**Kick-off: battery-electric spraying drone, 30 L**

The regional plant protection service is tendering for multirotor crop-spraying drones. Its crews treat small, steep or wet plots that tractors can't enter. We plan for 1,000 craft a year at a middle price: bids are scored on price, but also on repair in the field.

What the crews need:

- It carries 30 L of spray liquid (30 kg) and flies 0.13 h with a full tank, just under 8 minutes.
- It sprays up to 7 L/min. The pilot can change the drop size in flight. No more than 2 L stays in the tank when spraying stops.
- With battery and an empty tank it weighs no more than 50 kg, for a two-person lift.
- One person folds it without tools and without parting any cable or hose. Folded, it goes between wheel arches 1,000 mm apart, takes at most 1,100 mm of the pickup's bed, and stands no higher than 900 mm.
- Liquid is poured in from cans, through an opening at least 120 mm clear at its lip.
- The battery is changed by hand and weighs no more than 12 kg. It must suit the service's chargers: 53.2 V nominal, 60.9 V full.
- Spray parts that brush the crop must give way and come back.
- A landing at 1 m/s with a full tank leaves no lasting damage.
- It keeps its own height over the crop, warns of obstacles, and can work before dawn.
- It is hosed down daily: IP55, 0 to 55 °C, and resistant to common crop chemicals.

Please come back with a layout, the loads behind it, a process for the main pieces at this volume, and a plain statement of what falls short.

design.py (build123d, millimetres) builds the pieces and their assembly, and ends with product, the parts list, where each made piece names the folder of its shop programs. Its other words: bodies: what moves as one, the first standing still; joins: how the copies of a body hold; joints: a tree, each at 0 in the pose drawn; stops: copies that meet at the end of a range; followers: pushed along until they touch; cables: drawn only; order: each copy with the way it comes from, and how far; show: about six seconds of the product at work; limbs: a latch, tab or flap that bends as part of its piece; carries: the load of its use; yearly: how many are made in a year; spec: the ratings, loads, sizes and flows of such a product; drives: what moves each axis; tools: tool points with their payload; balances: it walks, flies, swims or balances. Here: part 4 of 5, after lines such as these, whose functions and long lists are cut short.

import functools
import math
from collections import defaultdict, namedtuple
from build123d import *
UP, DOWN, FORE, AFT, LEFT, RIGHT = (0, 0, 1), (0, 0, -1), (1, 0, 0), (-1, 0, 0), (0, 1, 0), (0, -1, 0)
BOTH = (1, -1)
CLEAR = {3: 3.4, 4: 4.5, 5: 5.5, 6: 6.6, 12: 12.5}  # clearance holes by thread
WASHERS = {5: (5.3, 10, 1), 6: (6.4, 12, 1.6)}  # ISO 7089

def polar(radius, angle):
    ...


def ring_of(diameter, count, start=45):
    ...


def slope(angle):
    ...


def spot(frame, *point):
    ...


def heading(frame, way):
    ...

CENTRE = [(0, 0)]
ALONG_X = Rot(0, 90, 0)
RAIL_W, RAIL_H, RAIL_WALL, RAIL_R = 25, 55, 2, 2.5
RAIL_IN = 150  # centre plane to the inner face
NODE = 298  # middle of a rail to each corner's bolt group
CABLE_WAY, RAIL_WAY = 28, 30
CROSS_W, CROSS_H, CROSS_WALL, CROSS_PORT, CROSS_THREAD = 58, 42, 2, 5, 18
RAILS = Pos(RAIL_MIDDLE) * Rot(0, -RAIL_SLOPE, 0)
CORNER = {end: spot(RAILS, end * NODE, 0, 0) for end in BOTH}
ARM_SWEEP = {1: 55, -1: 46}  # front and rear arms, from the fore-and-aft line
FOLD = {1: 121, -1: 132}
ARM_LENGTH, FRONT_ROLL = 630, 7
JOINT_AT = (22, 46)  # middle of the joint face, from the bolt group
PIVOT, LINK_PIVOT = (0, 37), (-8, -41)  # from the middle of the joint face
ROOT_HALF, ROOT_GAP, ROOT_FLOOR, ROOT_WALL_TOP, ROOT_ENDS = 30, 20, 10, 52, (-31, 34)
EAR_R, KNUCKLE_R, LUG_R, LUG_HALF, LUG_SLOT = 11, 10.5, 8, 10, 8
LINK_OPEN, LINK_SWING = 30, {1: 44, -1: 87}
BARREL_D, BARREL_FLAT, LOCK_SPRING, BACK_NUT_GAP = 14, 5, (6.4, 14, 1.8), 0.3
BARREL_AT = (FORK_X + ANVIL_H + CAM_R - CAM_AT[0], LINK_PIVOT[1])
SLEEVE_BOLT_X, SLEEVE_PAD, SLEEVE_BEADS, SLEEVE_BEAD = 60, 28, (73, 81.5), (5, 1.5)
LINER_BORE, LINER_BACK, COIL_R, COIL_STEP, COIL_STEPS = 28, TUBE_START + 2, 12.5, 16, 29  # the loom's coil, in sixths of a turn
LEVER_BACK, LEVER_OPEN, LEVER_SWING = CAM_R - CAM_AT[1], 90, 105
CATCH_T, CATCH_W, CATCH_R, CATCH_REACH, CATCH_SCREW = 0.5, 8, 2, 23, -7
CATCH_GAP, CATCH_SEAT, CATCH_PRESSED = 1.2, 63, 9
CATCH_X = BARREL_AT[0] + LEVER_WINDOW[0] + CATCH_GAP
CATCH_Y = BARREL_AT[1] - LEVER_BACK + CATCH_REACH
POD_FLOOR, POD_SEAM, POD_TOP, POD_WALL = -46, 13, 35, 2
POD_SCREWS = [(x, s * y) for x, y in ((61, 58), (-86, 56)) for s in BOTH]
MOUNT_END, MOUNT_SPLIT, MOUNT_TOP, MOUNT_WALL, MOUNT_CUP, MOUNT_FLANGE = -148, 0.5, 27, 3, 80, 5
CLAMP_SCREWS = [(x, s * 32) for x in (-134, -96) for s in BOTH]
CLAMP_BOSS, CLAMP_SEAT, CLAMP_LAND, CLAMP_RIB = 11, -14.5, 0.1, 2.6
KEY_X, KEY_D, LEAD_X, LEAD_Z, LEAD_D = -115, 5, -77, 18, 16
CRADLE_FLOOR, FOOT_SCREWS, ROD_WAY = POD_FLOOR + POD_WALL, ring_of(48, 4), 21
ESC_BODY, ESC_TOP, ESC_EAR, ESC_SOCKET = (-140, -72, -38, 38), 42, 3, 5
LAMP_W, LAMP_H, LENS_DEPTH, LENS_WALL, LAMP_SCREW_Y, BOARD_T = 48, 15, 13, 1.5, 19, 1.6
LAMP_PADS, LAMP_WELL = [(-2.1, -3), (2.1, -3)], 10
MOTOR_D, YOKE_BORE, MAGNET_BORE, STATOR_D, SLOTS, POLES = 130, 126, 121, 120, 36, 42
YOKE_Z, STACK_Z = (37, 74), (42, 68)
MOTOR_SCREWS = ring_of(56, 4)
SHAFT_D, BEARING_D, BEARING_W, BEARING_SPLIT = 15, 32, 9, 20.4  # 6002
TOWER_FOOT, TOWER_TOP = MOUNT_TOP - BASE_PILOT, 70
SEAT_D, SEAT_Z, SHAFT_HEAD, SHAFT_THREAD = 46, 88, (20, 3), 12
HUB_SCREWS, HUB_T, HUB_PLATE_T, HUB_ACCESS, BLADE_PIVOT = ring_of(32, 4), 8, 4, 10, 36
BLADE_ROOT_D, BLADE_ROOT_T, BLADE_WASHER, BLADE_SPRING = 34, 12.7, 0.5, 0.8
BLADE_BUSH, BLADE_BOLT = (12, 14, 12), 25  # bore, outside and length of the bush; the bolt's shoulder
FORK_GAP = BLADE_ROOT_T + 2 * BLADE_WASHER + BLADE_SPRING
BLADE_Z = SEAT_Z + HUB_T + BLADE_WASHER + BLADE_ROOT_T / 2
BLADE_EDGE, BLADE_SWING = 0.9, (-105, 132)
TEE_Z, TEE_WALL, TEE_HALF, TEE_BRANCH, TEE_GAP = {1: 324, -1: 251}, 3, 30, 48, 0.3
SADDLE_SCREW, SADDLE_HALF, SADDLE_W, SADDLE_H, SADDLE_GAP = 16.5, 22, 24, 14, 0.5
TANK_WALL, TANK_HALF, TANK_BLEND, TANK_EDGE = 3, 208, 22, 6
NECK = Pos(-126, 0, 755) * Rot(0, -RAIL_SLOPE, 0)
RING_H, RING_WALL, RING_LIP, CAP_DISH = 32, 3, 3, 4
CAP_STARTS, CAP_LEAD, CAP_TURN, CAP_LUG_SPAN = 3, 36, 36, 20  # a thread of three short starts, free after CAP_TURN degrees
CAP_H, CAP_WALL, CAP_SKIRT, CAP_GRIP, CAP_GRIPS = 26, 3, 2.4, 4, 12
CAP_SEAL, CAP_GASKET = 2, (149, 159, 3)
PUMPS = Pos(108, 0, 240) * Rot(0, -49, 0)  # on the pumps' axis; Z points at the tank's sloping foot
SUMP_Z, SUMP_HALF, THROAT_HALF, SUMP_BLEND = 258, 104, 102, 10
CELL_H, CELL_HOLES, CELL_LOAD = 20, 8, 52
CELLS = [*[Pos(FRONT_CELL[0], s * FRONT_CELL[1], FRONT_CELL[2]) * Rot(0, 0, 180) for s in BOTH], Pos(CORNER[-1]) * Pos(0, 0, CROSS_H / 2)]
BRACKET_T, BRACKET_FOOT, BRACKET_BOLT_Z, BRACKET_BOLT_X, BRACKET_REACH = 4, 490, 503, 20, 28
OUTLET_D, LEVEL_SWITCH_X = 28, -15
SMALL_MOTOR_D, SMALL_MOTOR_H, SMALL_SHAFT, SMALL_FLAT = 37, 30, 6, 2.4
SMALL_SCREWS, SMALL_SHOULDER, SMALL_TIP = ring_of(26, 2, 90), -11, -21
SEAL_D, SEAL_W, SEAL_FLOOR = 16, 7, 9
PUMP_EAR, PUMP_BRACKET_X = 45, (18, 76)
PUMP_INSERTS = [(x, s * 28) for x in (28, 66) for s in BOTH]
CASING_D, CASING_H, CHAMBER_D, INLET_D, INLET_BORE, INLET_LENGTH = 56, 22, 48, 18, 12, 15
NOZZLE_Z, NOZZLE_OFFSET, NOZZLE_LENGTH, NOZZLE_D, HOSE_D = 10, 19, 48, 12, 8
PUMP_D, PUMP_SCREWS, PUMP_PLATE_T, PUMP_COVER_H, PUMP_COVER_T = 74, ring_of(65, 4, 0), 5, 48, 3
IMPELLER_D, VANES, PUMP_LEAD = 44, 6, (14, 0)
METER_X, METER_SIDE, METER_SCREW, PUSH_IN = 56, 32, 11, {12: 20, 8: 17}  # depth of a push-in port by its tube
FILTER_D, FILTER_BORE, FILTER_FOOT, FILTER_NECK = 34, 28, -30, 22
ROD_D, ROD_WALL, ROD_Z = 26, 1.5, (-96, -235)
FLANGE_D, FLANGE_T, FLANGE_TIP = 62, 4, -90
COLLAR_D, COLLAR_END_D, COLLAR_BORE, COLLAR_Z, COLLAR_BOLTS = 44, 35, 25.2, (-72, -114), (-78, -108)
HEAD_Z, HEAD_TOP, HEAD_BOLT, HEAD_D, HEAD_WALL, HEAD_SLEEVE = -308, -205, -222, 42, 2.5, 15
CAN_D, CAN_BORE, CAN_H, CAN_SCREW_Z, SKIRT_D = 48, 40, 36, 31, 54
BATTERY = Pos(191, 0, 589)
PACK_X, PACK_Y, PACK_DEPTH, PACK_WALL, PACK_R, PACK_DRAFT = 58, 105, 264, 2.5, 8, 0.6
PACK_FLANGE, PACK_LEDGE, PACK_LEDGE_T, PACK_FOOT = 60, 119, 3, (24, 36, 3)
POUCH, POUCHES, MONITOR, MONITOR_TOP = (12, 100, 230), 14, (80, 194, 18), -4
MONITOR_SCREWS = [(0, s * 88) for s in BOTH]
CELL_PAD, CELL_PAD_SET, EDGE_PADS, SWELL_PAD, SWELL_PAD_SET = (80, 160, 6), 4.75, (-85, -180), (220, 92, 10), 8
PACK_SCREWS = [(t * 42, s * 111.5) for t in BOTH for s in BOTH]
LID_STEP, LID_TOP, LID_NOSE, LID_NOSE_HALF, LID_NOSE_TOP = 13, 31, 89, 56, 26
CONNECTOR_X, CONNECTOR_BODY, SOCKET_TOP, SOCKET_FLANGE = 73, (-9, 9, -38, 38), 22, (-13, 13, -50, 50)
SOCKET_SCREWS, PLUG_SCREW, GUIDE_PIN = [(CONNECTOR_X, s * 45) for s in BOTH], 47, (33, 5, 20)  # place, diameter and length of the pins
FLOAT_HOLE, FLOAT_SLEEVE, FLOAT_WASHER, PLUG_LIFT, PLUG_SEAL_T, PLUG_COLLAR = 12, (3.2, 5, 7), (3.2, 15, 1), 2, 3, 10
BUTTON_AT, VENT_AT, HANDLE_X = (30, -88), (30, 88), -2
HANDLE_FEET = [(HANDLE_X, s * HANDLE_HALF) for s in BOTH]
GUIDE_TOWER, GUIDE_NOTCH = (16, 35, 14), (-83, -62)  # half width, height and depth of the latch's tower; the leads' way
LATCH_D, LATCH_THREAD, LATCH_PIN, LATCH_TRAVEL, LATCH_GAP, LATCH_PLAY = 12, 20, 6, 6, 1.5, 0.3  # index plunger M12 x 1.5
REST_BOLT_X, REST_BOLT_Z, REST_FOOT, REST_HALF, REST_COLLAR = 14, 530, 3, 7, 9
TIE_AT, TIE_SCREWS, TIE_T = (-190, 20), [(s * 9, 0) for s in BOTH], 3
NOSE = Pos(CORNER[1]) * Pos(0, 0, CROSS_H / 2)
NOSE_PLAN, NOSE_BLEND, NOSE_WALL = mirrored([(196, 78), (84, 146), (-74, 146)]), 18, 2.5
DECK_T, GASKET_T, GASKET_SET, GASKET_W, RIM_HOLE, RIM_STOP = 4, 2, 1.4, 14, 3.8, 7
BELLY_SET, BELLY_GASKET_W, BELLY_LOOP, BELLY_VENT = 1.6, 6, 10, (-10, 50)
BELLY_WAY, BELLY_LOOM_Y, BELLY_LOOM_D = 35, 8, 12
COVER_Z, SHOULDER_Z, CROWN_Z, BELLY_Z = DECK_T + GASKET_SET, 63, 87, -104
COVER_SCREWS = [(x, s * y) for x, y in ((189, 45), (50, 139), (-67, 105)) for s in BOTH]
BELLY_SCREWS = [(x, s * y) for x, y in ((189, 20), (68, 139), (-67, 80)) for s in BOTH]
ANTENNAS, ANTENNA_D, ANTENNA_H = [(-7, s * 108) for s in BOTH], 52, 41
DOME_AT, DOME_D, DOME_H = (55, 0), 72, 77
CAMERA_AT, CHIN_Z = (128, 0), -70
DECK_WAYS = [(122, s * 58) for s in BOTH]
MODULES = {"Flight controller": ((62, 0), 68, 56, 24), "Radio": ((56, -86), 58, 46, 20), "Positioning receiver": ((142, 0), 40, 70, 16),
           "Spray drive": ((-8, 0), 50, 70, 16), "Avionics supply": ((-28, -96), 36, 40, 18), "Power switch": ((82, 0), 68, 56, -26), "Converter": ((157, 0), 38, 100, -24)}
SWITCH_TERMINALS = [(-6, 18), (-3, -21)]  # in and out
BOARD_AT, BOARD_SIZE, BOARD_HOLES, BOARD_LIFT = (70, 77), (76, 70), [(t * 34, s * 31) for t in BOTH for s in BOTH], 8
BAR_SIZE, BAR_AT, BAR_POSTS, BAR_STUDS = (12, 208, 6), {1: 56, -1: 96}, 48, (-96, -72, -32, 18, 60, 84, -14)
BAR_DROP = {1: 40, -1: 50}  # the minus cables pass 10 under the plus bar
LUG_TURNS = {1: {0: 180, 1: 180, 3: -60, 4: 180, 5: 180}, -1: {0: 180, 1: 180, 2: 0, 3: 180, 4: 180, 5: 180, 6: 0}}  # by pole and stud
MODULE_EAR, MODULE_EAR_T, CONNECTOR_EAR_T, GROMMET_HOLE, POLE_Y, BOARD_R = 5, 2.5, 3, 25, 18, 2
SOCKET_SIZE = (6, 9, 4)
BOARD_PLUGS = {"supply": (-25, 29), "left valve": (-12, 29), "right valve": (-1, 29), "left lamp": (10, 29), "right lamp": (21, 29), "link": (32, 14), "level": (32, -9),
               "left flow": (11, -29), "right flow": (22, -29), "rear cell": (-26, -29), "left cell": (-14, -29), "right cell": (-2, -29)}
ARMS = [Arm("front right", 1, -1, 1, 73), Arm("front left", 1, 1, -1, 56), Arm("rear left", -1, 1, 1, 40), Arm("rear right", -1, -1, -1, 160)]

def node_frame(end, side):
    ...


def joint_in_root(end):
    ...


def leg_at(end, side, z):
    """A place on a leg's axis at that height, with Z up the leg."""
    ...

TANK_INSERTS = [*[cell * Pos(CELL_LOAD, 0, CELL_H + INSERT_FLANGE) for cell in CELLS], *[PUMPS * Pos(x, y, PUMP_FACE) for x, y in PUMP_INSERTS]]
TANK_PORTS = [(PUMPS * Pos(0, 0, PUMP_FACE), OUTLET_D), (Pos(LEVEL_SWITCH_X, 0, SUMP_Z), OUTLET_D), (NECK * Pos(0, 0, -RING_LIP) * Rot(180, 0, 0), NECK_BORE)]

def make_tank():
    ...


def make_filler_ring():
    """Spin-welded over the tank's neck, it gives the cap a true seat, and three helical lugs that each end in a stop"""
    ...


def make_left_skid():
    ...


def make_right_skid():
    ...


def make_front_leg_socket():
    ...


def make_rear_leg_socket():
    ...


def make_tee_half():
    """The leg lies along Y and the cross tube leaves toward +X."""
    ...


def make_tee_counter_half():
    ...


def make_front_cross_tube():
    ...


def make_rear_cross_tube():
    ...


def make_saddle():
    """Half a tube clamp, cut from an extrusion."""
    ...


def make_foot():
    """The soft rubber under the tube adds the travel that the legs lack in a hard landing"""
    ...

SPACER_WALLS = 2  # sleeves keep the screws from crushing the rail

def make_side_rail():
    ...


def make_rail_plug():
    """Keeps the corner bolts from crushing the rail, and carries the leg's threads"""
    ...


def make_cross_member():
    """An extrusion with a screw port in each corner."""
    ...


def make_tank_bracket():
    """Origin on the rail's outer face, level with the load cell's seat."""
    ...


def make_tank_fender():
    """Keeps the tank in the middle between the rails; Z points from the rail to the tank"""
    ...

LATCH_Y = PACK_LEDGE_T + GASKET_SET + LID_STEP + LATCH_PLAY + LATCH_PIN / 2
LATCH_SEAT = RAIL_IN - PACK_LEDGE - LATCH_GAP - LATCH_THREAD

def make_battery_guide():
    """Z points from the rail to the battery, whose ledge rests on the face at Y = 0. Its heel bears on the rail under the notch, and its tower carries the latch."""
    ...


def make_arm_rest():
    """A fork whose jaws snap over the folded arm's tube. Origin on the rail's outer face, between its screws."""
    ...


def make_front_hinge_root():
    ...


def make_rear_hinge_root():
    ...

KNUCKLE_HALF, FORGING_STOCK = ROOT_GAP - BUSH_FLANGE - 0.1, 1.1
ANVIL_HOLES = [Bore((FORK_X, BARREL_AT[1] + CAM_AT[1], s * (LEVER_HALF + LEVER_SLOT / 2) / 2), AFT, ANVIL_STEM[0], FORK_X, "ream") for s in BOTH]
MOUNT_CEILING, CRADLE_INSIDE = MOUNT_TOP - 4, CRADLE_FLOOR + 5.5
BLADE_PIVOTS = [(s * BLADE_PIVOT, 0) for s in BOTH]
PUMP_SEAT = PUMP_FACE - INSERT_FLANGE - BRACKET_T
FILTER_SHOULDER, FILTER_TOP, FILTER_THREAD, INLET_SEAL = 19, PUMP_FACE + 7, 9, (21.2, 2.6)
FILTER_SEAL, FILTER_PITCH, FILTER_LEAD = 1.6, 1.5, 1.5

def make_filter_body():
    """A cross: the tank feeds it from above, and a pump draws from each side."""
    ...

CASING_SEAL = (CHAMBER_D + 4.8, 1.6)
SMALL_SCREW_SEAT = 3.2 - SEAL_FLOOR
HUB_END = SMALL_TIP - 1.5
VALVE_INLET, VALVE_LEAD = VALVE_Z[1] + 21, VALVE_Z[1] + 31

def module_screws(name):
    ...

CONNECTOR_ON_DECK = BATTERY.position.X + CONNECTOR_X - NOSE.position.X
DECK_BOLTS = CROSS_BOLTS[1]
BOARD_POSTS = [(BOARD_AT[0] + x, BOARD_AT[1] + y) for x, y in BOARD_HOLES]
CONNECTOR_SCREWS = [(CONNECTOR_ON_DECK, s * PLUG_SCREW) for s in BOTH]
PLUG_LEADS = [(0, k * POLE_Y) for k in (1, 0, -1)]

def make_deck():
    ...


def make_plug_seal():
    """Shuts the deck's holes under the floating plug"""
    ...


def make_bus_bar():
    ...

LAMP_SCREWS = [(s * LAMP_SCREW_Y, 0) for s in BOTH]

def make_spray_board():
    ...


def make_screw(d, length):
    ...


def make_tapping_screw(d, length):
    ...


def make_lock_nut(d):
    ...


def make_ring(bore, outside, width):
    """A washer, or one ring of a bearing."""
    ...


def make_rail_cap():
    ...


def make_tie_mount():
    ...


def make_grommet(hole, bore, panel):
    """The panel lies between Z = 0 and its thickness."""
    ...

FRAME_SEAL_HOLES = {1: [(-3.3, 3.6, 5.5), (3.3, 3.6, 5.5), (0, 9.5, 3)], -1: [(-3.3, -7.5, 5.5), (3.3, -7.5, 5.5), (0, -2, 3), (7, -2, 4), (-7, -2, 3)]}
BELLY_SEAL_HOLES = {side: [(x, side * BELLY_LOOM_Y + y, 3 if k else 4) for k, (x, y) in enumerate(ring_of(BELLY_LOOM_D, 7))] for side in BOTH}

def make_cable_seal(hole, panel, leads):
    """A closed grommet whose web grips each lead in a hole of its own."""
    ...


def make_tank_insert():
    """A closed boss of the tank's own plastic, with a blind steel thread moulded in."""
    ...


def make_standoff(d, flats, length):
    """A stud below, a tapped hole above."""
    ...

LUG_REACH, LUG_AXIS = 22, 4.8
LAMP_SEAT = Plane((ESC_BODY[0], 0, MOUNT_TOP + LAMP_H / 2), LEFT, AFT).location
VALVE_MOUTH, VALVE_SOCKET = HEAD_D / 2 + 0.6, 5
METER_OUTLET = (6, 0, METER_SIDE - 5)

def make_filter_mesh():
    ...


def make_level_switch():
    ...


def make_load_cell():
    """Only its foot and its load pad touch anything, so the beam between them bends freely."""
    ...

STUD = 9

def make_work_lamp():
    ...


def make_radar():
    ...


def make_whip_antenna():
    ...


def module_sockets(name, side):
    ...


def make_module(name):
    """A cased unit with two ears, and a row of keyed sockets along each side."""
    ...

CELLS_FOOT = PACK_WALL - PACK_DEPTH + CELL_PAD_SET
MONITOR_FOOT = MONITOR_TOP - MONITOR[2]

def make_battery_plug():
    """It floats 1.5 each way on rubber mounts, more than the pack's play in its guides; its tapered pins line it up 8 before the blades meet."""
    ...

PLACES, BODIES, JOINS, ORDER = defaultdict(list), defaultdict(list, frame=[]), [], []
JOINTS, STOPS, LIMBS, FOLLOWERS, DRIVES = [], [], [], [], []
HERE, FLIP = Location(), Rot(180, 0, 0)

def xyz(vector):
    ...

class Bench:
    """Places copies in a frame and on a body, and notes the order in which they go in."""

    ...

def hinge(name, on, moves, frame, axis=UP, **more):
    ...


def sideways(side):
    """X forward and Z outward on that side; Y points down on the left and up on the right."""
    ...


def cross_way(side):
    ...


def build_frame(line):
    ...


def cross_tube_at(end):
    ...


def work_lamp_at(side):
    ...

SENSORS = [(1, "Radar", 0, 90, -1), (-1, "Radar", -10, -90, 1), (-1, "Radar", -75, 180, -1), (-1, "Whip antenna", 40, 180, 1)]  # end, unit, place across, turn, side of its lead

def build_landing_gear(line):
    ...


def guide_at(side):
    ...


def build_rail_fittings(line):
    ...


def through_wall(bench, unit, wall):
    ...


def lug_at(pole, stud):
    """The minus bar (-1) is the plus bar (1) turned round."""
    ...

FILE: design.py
def build_nose(line):
    bench = Bench(NOSE)
    deck = bench.put("Deck")
    for x, y in DECK_WAYS:
        bench.put("Deck grommet", Pos(x, y, 0), DOWN, 20, (deck, "snap"))
    for name, (middle, _, _, height) in MODULES.items():
        way, face = (1, DECK_T) if height > 0 else (-1, 0)
        bench.put(name, Pos(*middle, face) * (HERE if way > 0 else FLIP), (0, 0, way))
        bench.screws("M3x6", module_screws(name), face + way * MODULE_EAR_T, way)
    bench.fasten("Board standoff", [Pos(x, y, DECK_T) for x, y in BOARD_POSTS])
    bench.put("Spray board", Pos(*BOARD_AT, DECK_T + BOARD_LIFT))
    bench.screws("M3x6", BOARD_POSTS, DECK_T + BOARD_LIFT + BOARD_T)
    seat, plug = bench.at(Pos(CONNECTOR_ON_DECK, 0, DECK_T)), Bench(NOSE * Pos(CONNECTOR_ON_DECK, 0, DECK_T))
    housing = plug.put("Battery plug")
    plug.fasten("Plug mount", [Pos(0, s * PLUG_SCREW, PLUG_LIFT) for s in BOTH], -20, (housing, "snap"))
    seat.put("Plug seal")
    seat.take("plug", plug, travel=30)
    for piece, z in (("Plug sleeve", DECK_T), ("Plug washer", DECK_T + FLOAT_SLEEVE[2])):
        bench.fasten(piece, [Pos(x, y, z) for x, y in CONNECTOR_SCREWS], 20)
    bench.screws("M3x12", CONNECTOR_SCREWS, DECK_T + FLOAT_SLEEVE[2] + FLOAT_WASHER[2])
    for pole, x in BAR_AT.items():
        feet, under = [(x, s * BAR_POSTS) for s in BOTH], -BAR_DROP[pole] - BAR_SIZE[2]
        bench.fasten(f"Bar insulator {BAR_DROP[pole]}", [Pos(at) * FLIP for at in feet])
        bench.put("Bus bar", Pos(x, 0, under) * Rot(0, 0, 90 - 90 * pole), DOWN)
        bench.screws("M4x12", feet, under, -1)
    nose = line.at(NOSE)
    nose.take("deck", bench)  # bedded in sealant on the cross member
    nose.bolts("M5x55", DECK_BOLTS, -CROSS_H, DECK_T)


def shut_nose(line):
    """Comes once the leads of arms, legs and tank are drawn in, crimped and plugged."""
    nose = line.at(NOSE)
    for pole, studs in LUG_TURNS.items():
        nose.fasten("Cable lug", [lug_at(pole, stud) for stud in studs], 30)
        nose.screws("M5x8", [(BAR_AT[pole], pole * BAR_STUDS[stud]) for stud in studs], -BAR_DROP[pole] - BAR_SIZE[2] - 1, -1, 60, lock="nylon patch")
    bench = Bench(NOSE)
    belly = bench.put("Nose belly")
    bench.put("Belly cable seal", Pos(0, 0, BELLY_Z), DOWN, 20, (belly, "snap"))
    for unit, at in (("Camera", (*CAMERA_AT, CHIN_Z)), ("Membrane vent", (*BELLY_VENT, BELLY_Z))):
        through_wall(bench.at(Pos(at) * FLIP), unit, NOSE_WALL)
    bench.put("Belly gasket")
    nose.take("belly", bench, path=[[0, 0, -48.5], [90, 0, 0], [0, 0, -22], [230, 0, 0]])  # between the cross member and the legs' bolts
    nose.screws("M3x8", BELLY_SCREWS, -BELLY_SET - NOSE_WALL, -1, -BELLY_Z, lock="nylon patch")

    nose.put("Nose gasket", Pos(0, 0, DECK_T))
    bench = Bench(NOSE)
    bench.put("Nose cover")
    for x, y in ANTENNAS:
        through_wall(bench.at(Pos(x, y, SHOULDER_Z)), "Antenna", NOSE_WALL)
    through_wall(bench.at(Pos(*DOME_AT, CROWN_Z)), "Radar dome", NOSE_WALL)
    nose.take("cover", bench)
    nose.screws("M3x8", COVER_SCREWS, COVER_Z + NOSE_WALL, lock="nylon patch")


def build_spinner(bench, housing, wheel, name, hand, speed):
    """A spray motor on its housing, with a shaft seal and the impeller or disc that it turns."""
    turning = bench.at(body=name)
    held = bench.put(housing)
    bench.put("Shaft seal", Pos(0, 0, -SEAL_FLOOR), DOWN, join=(held, "press"))
    motor = [bench.copy("Spray motor stator"), turning.copy("Spray motor rotor")]
    bench.step(motor, UP, 80)
    # Their heads are wet, so each has an FKM O-ring in a groove beneath it, which isn't drawn
    bench.screws("M3x10", SMALL_SCREWS, SMALL_SCREW_SEAT, -1, lock="self-sealing, thread lock")
    turning.put(wheel, way=DOWN)
    turning.screws("M3x8", CENTRE, HUB_END, -1)
    hinge(name, bench.body, name, bench.frame, (0, 0, hand))
    DRIVES.append({"joint": name, "by": motor, "rated": 0.12, "peak": 0.3, "speed": speed * 6})


def pump_at(side):
    return PUMPS * sideways(side) * Pos(0, 0, PUMP_EAR + BRACKET_T)


def meter_at(side):
    return pump_at(side) * Pos(METER_X, -side * NOZZLE_OFFSET, 0)

def build_tank(line):
    bench = Bench()
    tank = bench.put("Tank")
    for places in (TANK_INSERTS[:len(CELLS)], TANK_INSERTS[len(CELLS):]):
        bench.fasten("Tank insert", places, -20, (tank, "weld"))  # spin welds
    for port, _ in TANK_PORTS[:2]:
        grommet = bench.at(port).put("Tank grommet", way=DOWN, travel=20, join=(tank, "snap"))
    bench.put("Level switch", port, DOWN, join=(grommet, "snap"))
    ring = bench.at(NECK).put("Filler ring", join=(tank, "weld"))  # spin weld
    foot = bench.at(PUMPS)
    bowl = Bench(PUMPS)
    bowl.put("Filter body")
    bowl.put("Filter mesh", way=DOWN)
    bowl.put("Filter seal", Pos(0, 0, FILTER_FOOT - FILTER_SEAL / 2), DOWN)
    bowl.put("Filter cap", Pos(0, 0, FILTER_FOOT), DOWN)
    for side in BOTH:
        bowl.at(sideways(side)).put("Inlet seal", Pos(0, 0, PUMP_EAR - INLET_SEAL[1] / 2))
    foot.take("filter", bowl, DOWN)
    for side in BOTH:
        foot.put(f"{SIDES[side].title()} pump bracket", way=(0, side, 0), travel=200)
        foot.screws("M5x12", [(x, y) for x, y in PUMP_INSERTS if side * y > 0], PUMP_SEAT, -1)
        pump = bench.at(pump_at(side))
        pump.put(f"{SIDES[side].title()} pump casing")
        pump.put("Casing seal", Pos(0, 0, CASING_H - CASING_SEAL[1] / 2))
        drive = Bench(pump.frame * Pos(0, 0, CASING_H + PUMP_PLATE_T))
        build_spinner(drive, "Pump plate", "Impeller", f"{SIDES[side]} pump", side, 7000)
        pump.take(f"{SIDES[side]} pump drive", drive)
        pump.put("Pump cover", Pos(0, 0, CASING_H + PUMP_PLATE_T))
        pump.screws("M4x35", PUMP_SCREWS, CASING_H + PUMP_PLATE_T + PUMP_COVER_T)
        meter = bench.at(meter_at(side))
        meter.put("Flow meter", way=FORE)
        meter.screws("M4x35", [(0, s * METER_SCREW) for s in BOTH], METER_SIDE - 2)
    line.take("tank", bench, travel=520)
    for cell in CELLS:
        line.at(cell).screws("M5x30", [(CELL_LOAD, 0)], 0, -1)
    line.at(NECK).put("Strainer", travel=90, join=(ring, "rests"))
    lid = Bench(NECK, "cap")
    cap = lid.put("Tank cap")
    gasket = lid.put("Cap gasket", Pos(0, 0, CAP_SEAL - CAP_GASKET[2]), DOWN, join=(cap, "press"))
    through_wall(lid.at(Pos(0, 0, CAP_SEAL + CAP_WALL - CAP_DISH)), "Breather", CAP_WALL)
    line.at(NECK).take("cap", lid, travel=CAP_H + 1, lead=CAP_LEAD, at=xyz(NECK.position))
    JOINTS.append({"name": "cap", "type": "screw", "on": "frame", "moves": "cap", "at": xyz(NECK.position), "axis": xyz(heading(NECK, UP)), "pitch": CAP_LEAD, "range": [0, 270], "comes_out": True,
                   "holds_by": [gasket, ring]})
    STOPS.append({"joint": "cap", "at": 0, "between": [cap, ring]})


def build_battery(line):
    lid = Bench(BATTERY, "battery")
    rim = lid.at(Pos(0, 0, GASKET_SET))
    rim.put("Battery lid")
    rim.put("Battery handle", Pos(HANDLE_X, 0, PACK_WALL))
    rim.fasten("Sealing washer", [Pos(x, y, 0) * FLIP for x, y in HANDLE_FEET], 14)
    rim.screws("M5x12", HANDLE_FEET, -2, -1, lock="nylon patch")
    for unit, at in (("Power button", BUTTON_AT), ("Membrane vent", VENT_AT)):
        through_wall(rim.at(Pos(*at, LID_TOP)), unit, PACK_WALL)
    lid.put("Battery monitor", Pos(0, 0, MONITOR_FOOT), DOWN)
    lid.screws("2.9x13", MONITOR_SCREWS, MONITOR_TOP - 3, -1, MONITOR[2])

    stack, (thick, wide, high) = Bench(BATTERY, "battery"), POUCH
    cells = stack.put("Battery cells", Pos(0, 0, CELLS_FOOT))
    for place in (Pos(0, 0, CELLS_FOOT) * FLIP, Pos(0, 0, CELLS_FOOT + high), *(Pos(t * (wide / 2 - 0.8), 0, z) * Rot(0, 90 * t, 0) for t in BOTH for z in EDGE_PADS)):
        stack.at(place).put("Cell pad", travel=20, join=(cells, "glue"))
    for side in BOTH:
        under = cells
        for k in range(2):
            under = stack.at(Pos(0, side * (thick * POUCHES / 2 + k * SWELL_PAD_SET), CELLS_FOOT + high / 2) * Rot(0, 90, 0) * sideways(side)).put("Swell pad", travel=20, join=(under, "glue"))
    pack = Bench(BATTERY, "battery")
    case = pack.put("Battery case")
    pack.take("cell stack", stack, travel=280)
    pack.put("Battery gasket")
    pack.put("Battery socket", Pos(CONNECTOR_X, 0, 0))
    pack.take("battery lid", lid)
    pack.screws("2.9x13", PACK_SCREWS, -PACK_LEDGE_T, -1)
    pack.screws("2.9x16", SOCKET_SCREWS, -PACK_LEDGE_T, -1)
    pins = {build_latch(line, side): [0, side * LATCH_TRAVEL, 0] for side in BOTH}
    line.take("battery", pack, travel=330, aside=pins)
    # The latches' pins stand over the lid and bear 8 g. Drawn back and turned, they stay open; then only the hand holds the pack, and it falls back onto the guides.
    JOINTS.append({"name": "battery", "type": "slide", "on": "frame", "moves": "battery", "at": xyz(BATTERY.position), "axis": UP, "range": [0, 320], "comes_out": True, "holds_by": "hand",
                   "after": {f"{name} latch": LATCH_TRAVEL for name in SIDES.values()}})
    STOPS.append({"joint": "battery", "at": 0, "between": [case, "Battery guide-1"]})


def build_latch(line, side):
    tower, name = line.at(guide_at(side) * Pos(0, LATCH_Y, 0)), f"{SIDES[side]} latch"
    latch = tower.at(Pos(0, 0, LATCH_SEAT) * FLIP)
    pair = [latch.copy("Latch body"), latch.at(body=name).copy("Latch plunger")]
    latch.step(pair, UP, 40)
    tower.put("Latch nut, thread lock", Pos(0, 0, GUIDE_TOWER[2]), travel=30)
    JOINTS.append({"name": name, "type": "slide", "on": "frame", "moves": name, "at": xyz(latch.frame.position), "axis": xyz(heading(latch.frame, UP)), "range": [0, LATCH_TRAVEL], "holds_by": pair})
    return pair[1]


def joint_at(arm):
    return node_frame(arm.end, arm.side) * joint_in_root(arm.end)


def upright(arm):
    """The same socket serves both hands by lying upside down on two of the arms."""
    return HERE if arm.end == arm.side else FLIP


def pod_at(arm):
    return joint_at(arm) * upright(arm) * Pos(ARM_LENGTH, 0, 0) * Rot(-arm.side * FRONT_ROLL * (arm.end > 0), 0, 0)


def build_motor(arm):
    fixed = Bench(pod_at(arm), f"{arm.name} arm")
    turning = fixed.at(Rot(0, 0, arm.blade_angle), f"{arm.name} rotor")
    base = fixed.put("Motor base")
    for z, way in ((TOWER_FOOT, DOWN), (TOWER_TOP - BEARING_W, UP)):
        rings = [fixed.copy("Bearing outer ring", Pos(0, 0, z)), turning.copy("Bearing inner ring", Pos(0, 0, z))]
        fixed.step(rings, way, 30)
        JOINS.append([rings[0], base, "press"])
    stator = fixed.put("Motor stator", join=(base, "glue"))
    rotor = Bench(turning.frame, turning.body)
    bell = rotor.put("Motor bell")
    shaft = rotor.put("Motor shaft", join=(bell, "press"))
    magnets = rotor.put("Motor magnet ring", way=DOWN, join=(bell, "glue"))
    JOINS.append([rings[1], shaft, "press"])  # a light push seat, on which the wave washer can shift the upper ring to preload both bearings
    turning.put("Wave washer", Pos(0, 0, TOWER_TOP))
    fixed.take(f"{arm.name} bell", rotor)
    turning.fasten("Shaft washer", [Pos(0, 0, TOWER_FOOT) * FLIP])
    turning.screws("M6x12", CENTRE, TOWER_FOOT - 1.6, -1)
    hinge(turning.body, fixed.body, turning.body, fixed.frame * Pos(0, 0, STACK_Z[0]), (0, 0, arm.hand))
    DRIVES.append({"joint": turning.body, "by": [stator, magnets], "rated": 10.5, "peak": 17, "speed": 3100 * 6})
    return fixed


def build_atomizer(arm):
    head = Bench(pod_at(arm) * Pos(0, 0, HEAD_Z) * Rot(0, 0, 180), f"{arm.name} arm")
    build_spinner(head, "Atomizer can", "Atomizer disc", f"{SIDES[arm.side]} atomizer", arm.side, 12000)
    bench = Bench(pod_at(arm), head.body)
    bench.put("Drop rod")
    bench.put("Atomizer cap", way=DOWN)
    valve = bench.put("Valve", way=FORE)
    bench.at(Pos(0, 0, HEAD_BOLT) * ALONG_X).screws("M4x40", CENTRE, -HEAD_SLEEVE, -1, lock="nylon patch")
    bench.take(f"{arm.name} head", head, DOWN)
    for side in BOTH:
        bench.at(Pos(0, 0, HEAD_Z + CAN_SCREW_Z) * sideways(side)).screws("M3x6", CENTRE, SKIRT_D / 2)
    bench.put("Rod collar")
    bench.at(Pos(0, 0, COLLAR_BOLTS[1]) * sideways(1)).bolts("M4x40", CENTRE, COLLAR_END_D / 2, -COLLAR_END_D / 2)
    disc = [head.steps.pop(-2), head.steps.pop()]  # the disc goes on after the feed pipe
    bench.put("Feed pipe", way=DOWN, travel=30, join=(valve, "press"))  # held by the collet of a push-in port
    bench.steps += disc
    return bench


def build_propeller(line, arm):
    """Hub, sleeves and plate are bolted into a rigid fork. A blade pulls 2.4 kN in hover and 4.4 kN at full speed, which the bolt's shoulder takes in double shear
    at 44 MPa. A wave washer on each sleeve presses the blade between its friction washers."""
    bench = Bench(pod_at(arm) * Rot(0, 0, arm.blade_angle), f"{arm.name} rotor")
    bench.put("Propeller hub", Pos(0, 0, SEAT_Z))
    for k in (1, 2):
        pivot, name = bench.at(Rot(0, 0, 180 * (k - 1)) * Pos(BLADE_PIVOT, 0, BLADE_Z)), f"{arm.name} blade {k}"
        for piece in ("Blade sleeve", "Blade washer"):
            pivot.put(piece, Pos(0, 0, -BLADE_ROOT_T / 2 - BLADE_WASHER))
        root = Bench(pivot.frame, name)
        leaf = root.put("Anticlockwise blade" if arm.hand > 0 else "Clockwise blade")
        root.put("Blade bush", Pos(0, 0, -BLADE_BUSH[2] / 2), join=(leaf, "press"))
        pivot.take(name, root, travel=40)
        washer = pivot.put("Blade washer", Pos(0, 0, BLADE_ROOT_T / 2))
        pivot.put("Blade spring washer", Pos(0, 0, BLADE_ROOT_T / 2 + BLADE_WASHER))
        hinge(name, bench.body, name, pivot.frame, range=sorted(arm.hand * angle for angle in BLADE_SWING), holds_by=[washer, leaf])
    plate = SEAT_Z + HUB_T + FORK_GAP
    bench.put("Hub plate", Pos(0, 0, plate))
    bench.fasten("Blade bolt", [Pos(x, y, plate + HUB_PLATE_T - BLADE_BOLT) for x, y in BLADE_PIVOTS], 50)
    under = bench.washers(6, BLADE_PIVOTS, SEAT_Z)
    bench.fasten("Lock nut M6", [Pos(x, y, under) * FLIP for x, y in BLADE_PIVOTS], 14)
    seat = line.at(bench.frame, bench.body)
    seat.take(f"{arm.name} propeller", bench, travel=60)
    seat.screws("M5x16", HUB_SCREWS, SEAT_Z + HUB_T, sunk=24)


def stowed(arm):
    """The hub stands across the arm, and both blades point back along it."""
    return {f"{arm.name} rotor": arm.hand * (90 - arm.blade_angle), f"{arm.name} blade 1": 90, f"{arm.name} blade 2": -90}


def freed(arm):
    """What comes before an arm folds; the rear arms fold first, under the front ones."""
    rear = next(other for other in ARMS if (other.end, other.side) == (-1, arm.side))
    return {**({**freed(rear), f"{rear.name} fold": FOLD[-1]} if arm.end > 0 else {}), f"{arm.name} lock": LEVER_OPEN, f"{arm.name} link": LINK_OPEN, **stowed(arm)}


def build_lock(joint, arm):
    """With the lever open, the lock nut sets the cam's pull on the fitted arm and takes up wear. Two conical springs keep that pull.
    With the lever shut, the back nut is set clear of the barrel by a feeler, so that the springs can follow wear; opened, they clamp the barrel on it, and the lever stays square."""
    bench = Bench(joint.frame * Pos(BARREL_AT), f"{arm.name} link")
    lever = bench.at(body=f"{arm.name} lever").put("Lock lever")
    bench.put("Lock barrel", travel=30)
    for k, piece in enumerate(("Lock spring washer", "Lock spring washer", "Lock nut M6")):
        bench.put(piece, ALONG_X * Pos(0, 0, BARREL_FLAT + k * LOCK_SPRING[2]), LEFT, 30)
    bolt = Bench(bench.frame, bench.body)
    link = bolt.put("Swing bolt", Pos(LINK_PIVOT[0] - BARREL_AT[0], 0))
    bolt.fasten("Back nut, thread lock", [ALONG_X * FLIP * Pos(0, 0, BARREL_FLAT + BACK_NUT_GAP)], -30)
    bench.take(f"{arm.name} bolt", bolt, AFT, 50)
    joint.take(f"{arm.name} lock", bench, path=[xyz(heading(joint.frame, move)) for move in ((0, -7, 0), (24, -36, 0))])
    return link, lever


def build_arm(line, arm, rest):
    body = f"{arm.name} arm"
    bench = Bench(body=body)
    inboard, pod = bench.at(joint_at(arm)), bench.at(pod_at(arm))
    socket = inboard.put("Arm socket")
    for turn in (HERE, FLIP):
        inboard.fasten("Hinge bush", [Pos(PIVOT) * turn * Pos(0, 0, KNUCKLE_HALF)], 30, (socket, "press"))
    inboard.put("Socket liner", ALONG_X, FORE, 100, (socket, "press"))
    anvils = inboard.fasten("Rest button", [Pos(hole.at) * ALONG_X for hole in ANVIL_HOLES], 14, (socket, "press"))
    tube = inboard.at(upright(arm)).put(f"{arm.name.capitalize() if arm.end > 0 else 'Rear'} arm tube", way=FORE, travel=100, join=(socket, "glue"))
    for turn in (HERE, FLIP):  # their tips pin the tube and end flush with its bore, clear of the loom
        seat = inboard.at(Pos(SLEEVE_BOLT_X, 0, 0) * turn)
        seat.screws("M5x8", CENTRE, seat.washers(5, CENTRE, -SLEEVE_PAD), -1)

    drive = build_motor(arm)
    mount = drive.put("Motor mount", way=DOWN)
    drive.screws("M5x12", MOTOR_SCREWS, MOUNT_CEILING, -1)
    drive.put("Lead bush", Pos(LEAD_X, 0, 0), UP, 20, (mount, "press"))
    drive.put("Speed controller")
    drive.screws("M5x12", CLAMP_SCREWS, MOUNT_TOP + ESC_EAR)
    lamp = drive.at(LAMP_SEAT)
    lamp.put("Lamp board")
    lamp.put("Lamp lens", Pos(0, 0, BOARD_T))
    lamp.screws("M3x8", LAMP_SCREWS, BOARD_T + 2, lock="nylon patch")
    pod.take(f"{arm.name} drive", drive)
    cradle = pod.put("Motor cradle", way=DOWN, join=(tube, "clamp"))
    pod.screws("M5x25", CLAMP_SCREWS, CLAMP_SEAT, -1)
    if arm.end < 0:
        pod.put("Cradle grommet", Pos(0, 0, CRADLE_FLOOR), DOWN, 20, (cradle, "snap"))
    pod.put("Pod shell", way=DOWN)
    if arm.end > 0:
        pod.screws("M4x8", FOOT_SCREWS, POD_FLOOR, -1)
    else:
        pod.put("Rod flange", way=DOWN)
        pod.screws("M4x12", FOOT_SCREWS, POD_FLOOR - FLANGE_T, -1)
        pod.take(f"{arm.name} atomizer", build_atomizer(arm), DOWN, 40)
        pod.at(Pos(0, 0, COLLAR_BOLTS[0]) * sideways(1)).bolts("M4x40", CENTRE, COLLAR_END_D / 2, -COLLAR_END_D / 2)
    pod.put("Pod cowl", travel=100)
    pod.screws("2.9x9.5", POD_SCREWS, POD_SEAM + POD_WALL)

    joint = line.at(joint_at(arm))
    joint.take(body, bench, FORE)
    link, lever = build_lock(joint, arm)
    for at, piece, half, size in ((PIVOT, "Hinge pin", ROOT_HALF, "M6"), (LINK_PIVOT, "Lever pin", LUG_HALF, "M5")):
        axle = joint.at(Pos(at) * upright(arm) * Pos(0, 0, -half))
        axle.fasten(piece, [HERE], 2 * half + 20)
        axle.fasten(f"Lock nut {size}", [FLIP], 16)
    seat = joint.at(Plane((CATCH_X, CATCH_Y, 0), AFT, RIGHT).location, body)
    catch = seat.put("Safety catch", travel=30)
    seat.screws("M3x6", [(CATCH_SCREW, 0)], CATCH_T)
    leaf, swing, lock, fold = (f"{arm.name} {name}" for name in ("catch", "link", "lock", "fold"))
    LIMBS.append({"name": leaf, "of": catch, "box": [[-3, -CATCH_W, 3], [8, CATCH_W, 2 * CATCH_REACH]], "at": xyz(spot(seat.frame, 0, 0, 3)), "axis": xyz(heading(seat.frame, RIGHT)),
                  "range": [0, CATCH_PRESSED]})
    hinge(swing, "frame", swing, joint.frame * Pos(LINK_PIVOT), DOWN, range=[0, LINK_SWING[arm.end]], after={lock: LEVER_OPEN}, holds_by="hand")
    hinge(lock, swing, f"{arm.name} lever", joint.frame * Pos(BARREL_AT), DOWN, range=[0, LEVER_SWING], after={leaf: CATCH_PRESSED}, holds_by=[catch, lever])
    hinge(fold, "frame", body, joint.frame * Pos(PIVOT), range=[0, FOLD[arm.end]], after=freed(arm), holds_by=[lever, anvils[0]])
    root = f"{ENDS[arm.end]} hinge root-{[a for a in ARMS if a.end == arm.end].index(arm) + 1}"
    STOPS.extend([{"joint": lock, "at": 0, "between": [lever, socket]}, {"joint": swing, "at": 0, "between": [link, socket]}, {"joint": fold, "at": 0, "between": [socket, root]},
                  {"joint": fold, "at": FOLD[arm.end], "between": [next(name for name in BODIES[body] if "tube" in name), rest]}])
    FOLLOWERS.extend({"joint": limb["name"], "between": [limb["name"], tube], "toward": -1} for limb in LIMBS if limb["of"] == rest)


SIDES, ENDS = {1: "left", -1: "right"}, {1: "Front", -1: "Rear"}
LINE = Bench(steps=ORDER)
build_frame(LINE)
build_nose(LINE)
build_landing_gear(LINE)
RESTS = build_rail_fittings(LINE)
build_tank(LINE)
for each in ARMS:
    build_arm(LINE, each, RESTS[each.end, each.side])
shut_nose(LINE)
build_battery(LINE)
for each in ARMS:
    build_propeller(LINE, each)
JOINTS.sort(key=lambda joint: joint["on"] != "frame")


# ---------------------------------------------------------------- cables and hoses

CABLES, TAKEN = [], defaultdict(int)
MAIN_D, ARM_CORE_D, PHASE_D, MOTOR_LEAD_D, THIN = 8, 5.5, 4.8, 4, 3
POLE_FINISH = {1: "red rubber", -1: "black rubber"}
LOOM_Z = 42  # leads cross the deck at this height
GROMMET_LANES = [*ring_of(15, 11), *ring_of(7, 5)]
LOOM_D = 7.4


def way_in(frame, *points, body="frame"):
    return [(body, spot(frame, *point)) for point in points]


def lane(way, offset):
    """A way moved sideways by an offset that turns with it."""
    moved, ways = [], [(q - p).normalized() for (_, p), (_, q) in zip(way, way[1:])]
    for (body, point), a, b in zip(way, [ways[0], *ways], [*ways, ways[-1]]):
        offset -= a * (offset.dot(a + b) / a.dot(a + b))
        moved.append((body, point + offset))
    return moved


def lay(d, way, finish="black rubber"):
    """A cable along the corners of a way, each rounded to three diameters."""
    ways = [q - p for (_, p), (_, q) in zip(way, way[1:])]
    wanted = [0, *(max(3.1 * d * slope(a.get_angle(b) / 2), 2) for a, b in zip(ways, ways[1:])), 0]
    shares = [min(1, v.length / (a + b + 1e-6)) for v, a, b in zip(ways, wanted, wanted[1:])]
    through = [(*way[0], ways[0].normalized())]
    for k, (body, point) in enumerate(way[1:], 1):
        reach = wanted[k] * min(shares[k - 1:k + 1])
        for sense, along in zip((-1, 1), ways[k - 1:k + 1]):
            if ((at := point + along.normalized() * sense * reach) - through[-1][1]).length > 0.5:
                through.append((body, at, along.normalized()))
    through[-1] = (*way[-1], ways[-1].normalized())
    CABLES.append({"d": d, "finish": finish, "through": [[body, xyz(at), xyz(along)] for body, at, along in through]})


def next_free(places, *key):
    TAKEN[key] += 1
    return places[TAKEN[key] - 1]


def plug_in(name, side=1):
    """Down into a plug of the spray board, or into a unit's next free socket."""
    if name in BOARD_PLUGS:
        return way_in(NOSE * Pos(BOARD_AT) * Pos(BOARD_PLUGS[name]), (0, 0, LOOM_Z - 6), (0, 0, DECK_T + BOARD_LIFT + BOARD_T))
    (x, y, z), above = next_free(module_sockets(name, side), name, side), MODULES[name][3] > 0
    return way_in(NOSE * Pos(MODULES[name][0]), *([(x, y, LOOM_Z), (x, y, DECK_T + z)] if above else [(x, y, -z - 18), (x, y, -z)]))


def through_deck(side, name):
    at = Pos(DECK_WAYS[side < 0]) * Pos(next_free(GROMMET_LANES, "deck", side))
    return way_in(NOSE * at, (0, 0, -30), (0, 0, LOOM_Z - 4)) + plug_in(name, side)


def into_lug(pole, stud, run):
    return way_in(NOSE * lug_at(pole, stud), (LUG_REACH + run, 0, LUG_AXIS), (LUG_REACH, 0, LUG_AXIS))


def wire_power():
    cell_top, front, edge = CELLS_FOOT + POUCH[2], MONITOR[0] / 2, POUCH[1] / 2 - 3
    for pole in BOTH:  # flat straps of 2 x 20, from the end cells to the monitor
        y = pole * POUCH[0] * (POUCHES - 1) / 2
        lay(2, way_in(BATTERY, (edge, y, cell_top), (edge, y, cell_top + 12), (front, y, cell_top + 12)), POLE_FINISH[pole])
    for y in (-30, 30):  # ribbons of the 15 cell taps, and of the thermistors
        lay(2, way_in(BATTERY, (-edge, y, cell_top), (-edge, y, cell_top + 12), (-front, y, cell_top + 12)))
    for (_, y), colour in zip(PLUG_LEADS, (POLE_FINISH[1], POLE_FINISH[-1], POLE_FINISH[-1])):  # straps and the data ribbon, on to the socket
        lay(2, way_in(BATTERY, (front, y, MONITOR_TOP - 5), (edge, y, MONITOR_TOP - 5), (edge, y, SOCKET_TOP - 6), (CONNECTOR_X + CONNECTOR_BODY[0], y, SOCKET_TOP - 6)), colour)
    lay(THIN, way_in(BATTERY * Pos(BUTTON_AT), (0, 0, GASKET_SET + LID_TOP - STUD), (0, 0, MONITOR_TOP)))
    middle, _, _, under = MODULES["Power switch"]
    feed, output = (NOSE * Pos(middle) * Pos(at) for at in SWITCH_TERMINALS)
    plus, data, minus = (NOSE * Pos(CONNECTOR_ON_DECK, y, 0) for _, y in PLUG_LEADS)
    lay(MAIN_D, way_in(plus, (0, 0, -1), (0, 0, -56)) + way_in(feed, (0, 0, -80), (0, 0, under)), POLE_FINISH[1])
    lay(MAIN_D, way_in(output, (0, 0, under)) + into_lug(1, 3, 3 * MAIN_D), POLE_FINISH[1])
    lay(MAIN_D, way_in(minus, (0, 0, -1)) + into_lug(-1, 3, BAR_AT[-1] - LUG_REACH - CONNECTOR_ON_DECK))
    lay(THIN, way_in(data, (0, 0, -1), (0, 0, -48)) + way_in(NOSE, (38, 0, -48), (38, 35, -14), (104, 35, -14), (112, 45, -32)) + through_deck(1, "Flight controller"))
    lay(MOTOR_LEAD_D, plug_in("Power switch", -1)[::-1] + plug_in("Converter", -1), POLE_FINISH[1])
    lay(MOTOR_LEAD_D, into_lug(-1, 2, 22)[::-1] + plug_in("Converter", 1))
    lay(THIN, plug_in("Power switch", -1)[::-1] + through_deck(-1, "Avionics supply"), POLE_FINISH[1])
    lay(THIN, into_lug(-1, 6, 22)[::-1] + way_in(NOSE, (140, -30, -52)) + through_deck(-1, "Avionics supply"))
    lay(THIN, plug_in("Converter", 1)[::-1] + through_deck(1, "supply"))
    for pole in BOTH:
        lay(MOTOR_LEAD_D, plug_in("Converter", -1)[::-1] + through_deck(-1, "Spray drive"), POLE_FINISH[pole])
    lay(MOTOR_LEAD_D, plug_in("Avionics supply", 1)[::-1] + plug_in("Flight controller", -1))


def wire_avionics():
    lay(THIN, plug_in("Power switch", -1)[::-1] + way_in(NOSE, (108, -28, -40)) + through_deck(-1, "Flight controller"))
    lay(THIN, way_in(NOSE * Pos(CAMERA_AT), (0, 0, CHIN_Z + STUD), (0, 0, -46)) + through_deck(1, "Radio"))
    lay(THIN, way_in(NOSE * Pos(DOME_AT), (0, 0, CROWN_Z - STUD), (0, 0, 64)) + plug_in("Flight controller"))
    for side, at in zip(BOTH, ANTENNAS):
        lay(THIN, way_in(NOSE * Pos(at), (0, 0, SHOULDER_Z - STUD), (0, 0, LOOM_Z + 2)) + plug_in("Positioning receiver", side))
    for side, name in ((-1, "Radio"), (1, "Positioning receiver"), (1, "Spray drive"), (1, "link")):
        lay(THIN, plug_in(name, side)[::-1] + plug_in("Flight controller", side))


def beside_rail(side, gap, *points):
    return way_in(RAILS, *[(along, side * (RAIL_IN - gap), up) for along, up in points])


def wire_arm(arm):
    """In a braided sleeve, which isn't drawn, the loom is heat-set to two turns each way in the tube. That coil holds 90 of slack, and the fold draws out 67 at most"""
    side, body = arm.side, f"{arm.name} arm"
    pod = functools.partial(way_in, pod_at(arm), body=body)
    low = -9 * (arm.end > 0)  # the front arm's cores pass under those of the rear arm
    node, seal = Pos(0, 0, low) * node_frame(arm.end, side), Pos(CORNER[1]) * cross_way(side)
    coil = [(ARM_LENGTH - 130 - COIL_STEP * k, *polar(COIL_R * min(n / 3, 1), 60 * n)) for k in range(COIL_STEPS + 1) for n in [min(k, COIL_STEPS - k)]]
    trunk = pod((-110, 0, 0)) + way_in(joint_at(arm), *coil, (16, 0, 0), body=body)
    trunk += way_in(node, (0, JOINT_AT[1] - JOINT_AT[0] * slope(ARM_SWEEP[arm.end]), 0))
    inboard = beside_rail(side, 0.55 - RAIL_W / 2, (-NODE, -5), (30 - NODE, -8), (-200, 1), (-140, 1), (0, -3), (40, -20), (100, -20), (135, -6), (185, -6), (NODE - 60, 1), (NODE, 1)) * (arm.end < 0)
    inboard += way_in(seal, (0, -low, CROSS_H / 2 + low + (arm.end < 0)), (0, -low, -19))

    def core(across, up):
        way = lane(trunk + inboard, heading(pod_at(arm), (0, across, up)))
        x, y, _ = next_free(FRAME_SEAL_HOLES[arm.end], arm)
        return way[:-2] + way_in(seal, *[(x, y, point.Z - seal.position.Z) for _, point in way[-2:]])

    def up_to(name):
        return way_in(NOSE, (40, side * 119, -56), (70, side * 115, -30)) + through_deck(side, name)

    for pole in BOTH:
        y, stud = 2.8 * pole, (arm.end < 0) if side * pole < 0 else 4 + (arm.end > 0)
        lay(ARM_CORE_D, pod((LEAD_X - 0.5, y, MOUNT_TOP + ESC_SOCKET), (LEAD_X - 0.5, y, 5)) + core(y, 5)[1:] + into_lug(pole, stud, BAR_AT[pole] - LUG_REACH - 26), POLE_FINISH[pole])
    lay(THIN, pod((LEAD_X + 4, 0, MOUNT_TOP + ESC_SOCKET), (LEAD_X + 4, 0, 1)) + core(0, 1)[1:] + up_to("Flight controller"))
    for y in (-5, 0, 5):  # phases
        lay(PHASE_D, pod((ESC_BODY[1] - ESC_SOCKET, y, MOUNT_TOP + 4), (1 - STATOR_D / 2, y, MOUNT_TOP + 4), (9 - STATOR_D / 2, y, STACK_Z[0] - 4)))
    for pole, at in zip(BOTH, LAMP_PADS):
        lay(1.6, way_in(pod_at(arm) * LAMP_SEAT, (*at, -LAMP_WELL), (*at, 0), body=body), POLE_FINISH[pole])
    if arm.end > 0:
        return
    plug = [(-PUMP_LEAD[0], 0, HEAD_Z + SMALL_MOTOR_H + z) for z in (-SOCKET_SIZE[2], 10)]
    lay(MOTOR_LEAD_D, pod(*plug, (-6, -5, ROD_Z[1] - 8), (-6, -5, 0)) + core(-4.2, 0) + up_to("Spray drive"))
    lay(THIN, pod((VALVE_MOUTH + VALVE_SOCKET, 0, VALVE_LEAD), (16, 0, VALVE_LEAD), (4, -4, VALVE_LEAD), (5, -4, -20), (-15, 4, 0)) + core(4.2, 0) + up_to(f"{SIDES[side]} valve"))
    hose = pod((VALVE_MOUTH + PUSH_IN[HOSE_D], 0, VALVE_INLET), (VALVE_MOUTH, 0, VALVE_INLET), (-4.2, 6.1, VALVE_INLET), (-4.2, 6.1, -200), (-6.2, 1.5, -125), (-6.2, 1.5, -5.2))
    hose += lane(trunk + way_in(Pos(CORNER[-1]) * cross_way(side), (0, -8, CROSS_H / 2), (0, -8, -45)), heading(pod_at(arm), (0, 0, -5.2)))
    hose += beside_rail(side, 17, (-215, -30), (-170, 0), (20, 0)) + beside_rail(side, 22, (95, 0))
    lay(HOSE_D, hose + way_in(meter_at(side) * Pos(METER_OUTLET), (0, 0, 51), (0, 0, 0)), "dark grey plastic")


def wire_underside(side):
    """Leads that leave by the belly's seal. Guide, fenders and tie mount hold them along the rail; the ties there and on the legs aren't drawn"""
    name = SIDES[side]

    def loom(target, *onward):
        x, y, _ = next_free(BELLY_SEAL_HOLES[side], "belly", side)
        seal, offset = NOSE * Pos(0, side * BELLY_LOOM_Y, BELLY_Z), Vector(x, y - side * BELLY_LOOM_Y) * (LOOM_D / BELLY_LOOM_D)
        inside = lane(way_in(seal, (0, 0, 0), (0, 0, 16)) + way_in(NOSE * Pos(0, side * 35.5, 0), (39, 0, -72), (39, 0, -32), (108, 0, -32)), offset)
        outside = lane(way_in(seal, (0, 0, 0), (0, 0, -19)) + list(onward), offset)
        return through_deck(side, target)[::-1] + inside[:1:-1] + way_in(NOSE * Pos(x, y, BELLY_Z), (0, 0, 16), (0, 0, -19)) + outside[2:]

    def by_leg(end, ahead, inward, *heights):
        return [point for z in heights for point in way_in(leg_at(end, side, z), (ahead, -side * inward, 0))]

    along = way_in(NOSE, (-48, side * 40, BELLY_Z - 9), (-62, side * 100, -82), (-76, side * 139, -73)) + beside_rail(side, 9, (190, -12), (125, 0))
    under = way_in(NOSE, (8, side * 50, BELLY_Z - 7), (22, side * 115, BELLY_Z - 7))
    aft = beside_rail(side, 9, (95, 14), (50, 19)) + beside_rail(side, 6, (10, 0), (-162, 0)) + beside_rail(side, 11, TIE_AT)
    down = beside_rail(side, 9, (108, 0))
    top = CASING_H + PUMP_PLATE_T
    lay(MOTOR_LEAD_D, loom("Spray drive", *along) + down + way_in(pump_at(side) * Pos(PUMP_LEAD), (0, 0, top + PUMP_COVER_H + 15), (0, 0, top + SMALL_MOTOR_H - SOCKET_SIZE[2])))
    lay(THIN, loom(f"{name} flow", *along) + down + way_in(meter_at(side), (-9, 0, METER_SIDE + 56), (-9, 0, METER_SIDE)))
    lay(THIN, loom(f"{name} cell", *along) + beside_rail(side, 9, (112, 3)) + way_in(CELLS[side < 0] * Pos(0, 0, CELL_H / 2), (-44, side * 50, 0), (-44, 0, 0), (-15, 0, 0)))
    lay(THIN, loom(f"{name} lamp", *under) + by_leg(1, 15, 6, 440) + way_in(work_lamp_at(side), (0, 90, 20), (0, 22, 20)))
    if side > 0:
        lay(THIN, loom("rear cell", *along, *aft) + beside_rail(side, 12, (-225, 6)) + way_in(CELLS[2] * Pos(0, 0, CELL_H / 2), (0, 50, 0), (0, 12, 0)))
    else:
        lay(THIN, loom("level", *along, *aft) + way_in(HERE, (-112, -100, 440), (-78, 0, 420), (-74, 0, 322), (-45, 0, SUMP_Z - 4), (LEVEL_SWITCH_X - 14, 0, SUMP_Z - 4)))
    for end, sensor, y, turn, from_side in SENSORS:
        if from_side == side:
            target, half = ("Flight controller", 30) if sensor == "Radar" else ("Radio", 8)
            way = loom(target, *(under if end > 0 else along + aft)) + beside_rail(side, 12, (-225, 0)) * (end < 0) + by_leg(end, 0, 19, TEE_Z[end] + (118 if end > 0 else 90), TEE_Z[end] + 45)
            reach = [(0, side * 110, SADDLE_H + 11), (0, y + side * half, SADDLE_H + 11)] if side * y + half < 90 else [(0, y + side * (half + k), SADDLE_H + 11) for k in (14, 0)]
            lay(THIN, way + way_in(cross_tube_at(end), (25, side * 128, 6)) * (turn == 180) + way_in(cross_tube_at(end) * Rot(0, turn, 0), *reach))


wire_power()
for each in ARMS:
    wire_arm(each)
for each in BOTH:
    wire_underside(each)
wire_avionics()


def copies(piece, name):
    return [place * piece for place in PLACES[name]]


if __name__ == "__main__":
    assembly = Compound(children=[
        *copies(make_cross_member(), "Cross member"),  # Cross member
        *copies(make_ring(5.4, 5 + SPACER_WALLS, CROSS_H - CROSS_WALL), "Long spacer sleeve"),  # Long spacer sleeve

        *copies(make_cable_seal(CABLE_WAY, CROSS_WALL, FRAME_SEAL_HOLES), "Frame cable seal"),  # Frame cable seal
        *copies(make_grommet(CLEAR[5], 0, CROSS_WALL), "Blanking plug"),  # Blanking plug
        *copies(make_grommet(CABLE_WAY, 24, CROSS_WALL), "Frame grommet"),  # Frame grommet
        *copies(make_side_rail(), "Side rail"),  # Side rail
        *copies(make_rail_plug(), "Rail plug"),  # Rail plug
        *copies(make_rail_cap(), "Rail cap"),  # Rail cap
        *copies(make_front_hinge_root(), "Front hinge root"),  # Front hinge root
        *copies(make_screw(6, 50), "Screw M6x50, thread lock"),  # Screw M6x50, thread lock
        *copies(make_rear_hinge_root(), "Rear hinge root"),  # Rear hinge root
        *copies(make_deck(), "Deck"),  # Deck
        *copies(make_grommet(GROMMET_HOLE, 20, DECK_T), "Deck grommet"),  # Deck grommet
        *copies(make_module("Flight controller"), "Flight controller"),  # Flight controller
        *copies(make_screw(3, 6), "Screw M3x6, thread lock"),  # Screw M3x6, thread lock
        *copies(make_module("Radio"), "Radio"),  # Radio
        *copies(make_module("Positioning receiver"), "Positioning receiver"),  # Positioning receiver
        *copies(make_module("Spray drive"), "Spray drive"),  # Spray drive
        *copies(make_module("Avionics supply"), "Avionics supply"),  # Avionics supply
        *copies(make_module("Power switch"), "Power switch"),  # Power switch
        *copies(make_module("Converter"), "Converter"),  # Converter
        *copies(make_standoff(3, 5.5, BOARD_LIFT), "Board standoff"),  # Board standoff
        *copies(make_spray_board(), "Spray board"),  # Spray board
        *copies(make_battery_plug(), "Battery plug"),  # Battery plug
        *copies(make_grommet(FLOAT_HOLE, FLOAT_SLEEVE[1], CONNECTOR_EAR_T), "Plug mount"),  # Plug mount
        *copies(make_plug_seal(), "Plug seal"),  # Plug seal
        *copies(make_ring(*FLOAT_SLEEVE), "Plug sleeve"),  # Plug sleeve
        *copies(make_ring(*FLOAT_WASHER), "Plug washer"),  # Plug washer
        *copies(make_screw(3, 12), "Screw M3x12, thread lock"),  # Screw M3x12, thread lock
        *copies(make_standoff(4, 10, BAR_DROP[1]), "Bar insulator 40"),  # Bar insulator 40
        *copies(make_bus_bar(), "Bus bar"),  # Bus bar
        *copies(make_screw(4, 12), "Screw M4x12, thread lock"),  # Screw M4x12, thread lock
        *copies(make_standoff(4, 10, BAR_DROP[-1]), "Bar insulator 50"),  # Bar insulator 50
        *copies(make_screw(5, 55), "Screw M5x55"),  # Screw M5x55
        *copies(make_lock_nut(5), "Lock nut M5"),  # Lock nut M5
        *copies(make_left_skid(), "Left skid"),  # Left skid
        *copies(make_foot(), "Foot"),  # Foot
        *copies(make_screw(4, 16), "Screw M4x16"),  # Screw M4x16
        *copies(make_lock_nut(4), "Lock nut M4"),  # Lock nut M4
        *copies(make_front_leg_socket(), "Front leg socket"),  # Front leg socket
        *copies(make_screw(5, 35), "Screw M5x35"),  # Screw M5x35
        *copies(make_rear_leg_socket(), "Rear leg socket"),  # Rear leg socket
        *copies(make_screw(6, 18), "Screw M6x18, thread lock"),  # Screw M6x18, thread lock
        *copies(make_right_skid(), "Right skid"),  # Right skid
        *copies(make_front_cross_tube(), "Front cross tube"),  # Front cross tube
        *copies(make_tee_half(), "Tee half"),  # Tee half
        *copies(make_tee_counter_half(), "Tee counter half"),  # Tee counter half
        *copies(make_screw(4, 12), "Screw M4x12"),  # Screw M4x12
        *copies(make_screw(4, 35), "Screw M4x35"),  # Screw M4x35
        *copies(make_rear_cross_tube(), "Rear cross tube"),  # Rear cross tube
        *copies(make_saddle(), "Saddle"),  # Saddle
        *copies(make_radar(), "Radar"),  # Radar
        *copies(make_screw(4, 35), "Screw M4x35, nylon patch"),  # Screw M4x35, nylon patch
        *copies(make_whip_antenna(), "Whip antenna"),  # Whip antenna
        *copies(make_work_lamp(), "Work lamp"),  # Work lamp
        *copies(make_ring(4.4, 4 + SPACER_WALLS, RAIL_W), "Spacer sleeve M4"),  # Spacer sleeve M4
        *copies(make_ring(5.4, 5 + SPACER_WALLS, RAIL_W), "Spacer sleeve M5"),  # Spacer sleeve M5
        *copies(make_tank_bracket(), "Tank bracket"),  # Tank bracket
        *copies(make_ring(*WASHERS[5]), "Washer M5"),  # Washer M5
        *copies(make_screw(5, 40), "Screw M5x40"),  # Screw M5x40
        *copies(make_battery_guide(), "Battery guide"),  # Battery guide
        *copies(make_arm_rest(), "Arm rest"),  # Arm rest
        *copies(make_ring(4.4, REST_COLLAR, REST_FOOT), "Rest collar"),  # Rest collar
        *copies(make_ring(4.3, 12, 1), "Large washer M4"),  # Large washer M4
        *copies(make_tapping_screw(4.2, 45), "Tapping screw 4.2x45"),  # Tapping screw 4.2x45
        *copies(make_ring(*WASHERS[6]), "Washer M6"),  # Washer M6
        *copies(make_tie_mount(), "Tie mount"),  # Tie mount
        *copies(make_screw(3, 35), "Screw M3x35"),  # Screw M3x35
        *copies(make_lock_nut(3), "Lock nut M3"),  # Lock nut M3
        *copies(make_tank_fender(), "Tank fender"),  # Tank fender
        *copies(make_load_cell(), "Load cell"),  # Load cell
        *copies(make_screw(5, 12), "Screw M5x12, thread lock"),  # Screw M5x12, thread lock
        *copies(make_screw(5, 55), "Screw M5x55, thread lock"),  # Screw M5x55, thread lock
        *copies(make_tank(), "Tank"),  # Tank
        *copies(make_tank_insert(), "Tank insert"),  # Tank insert
        *copies(make_grommet(OUTLET_D, FILTER_NECK - 0.6, TANK_WALL), "Tank grommet"),  # Tank grommet
        *copies(make_level_switch(), "Level switch"),  # Level switch
        *copies(make_filler_ring(), "Filler ring"),  # Filler ring
        *copies(make_filter_body(), "Filter body"),  # Filter body
        *copies(make_filter_mesh(), "Filter mesh"),  # Filter mesh
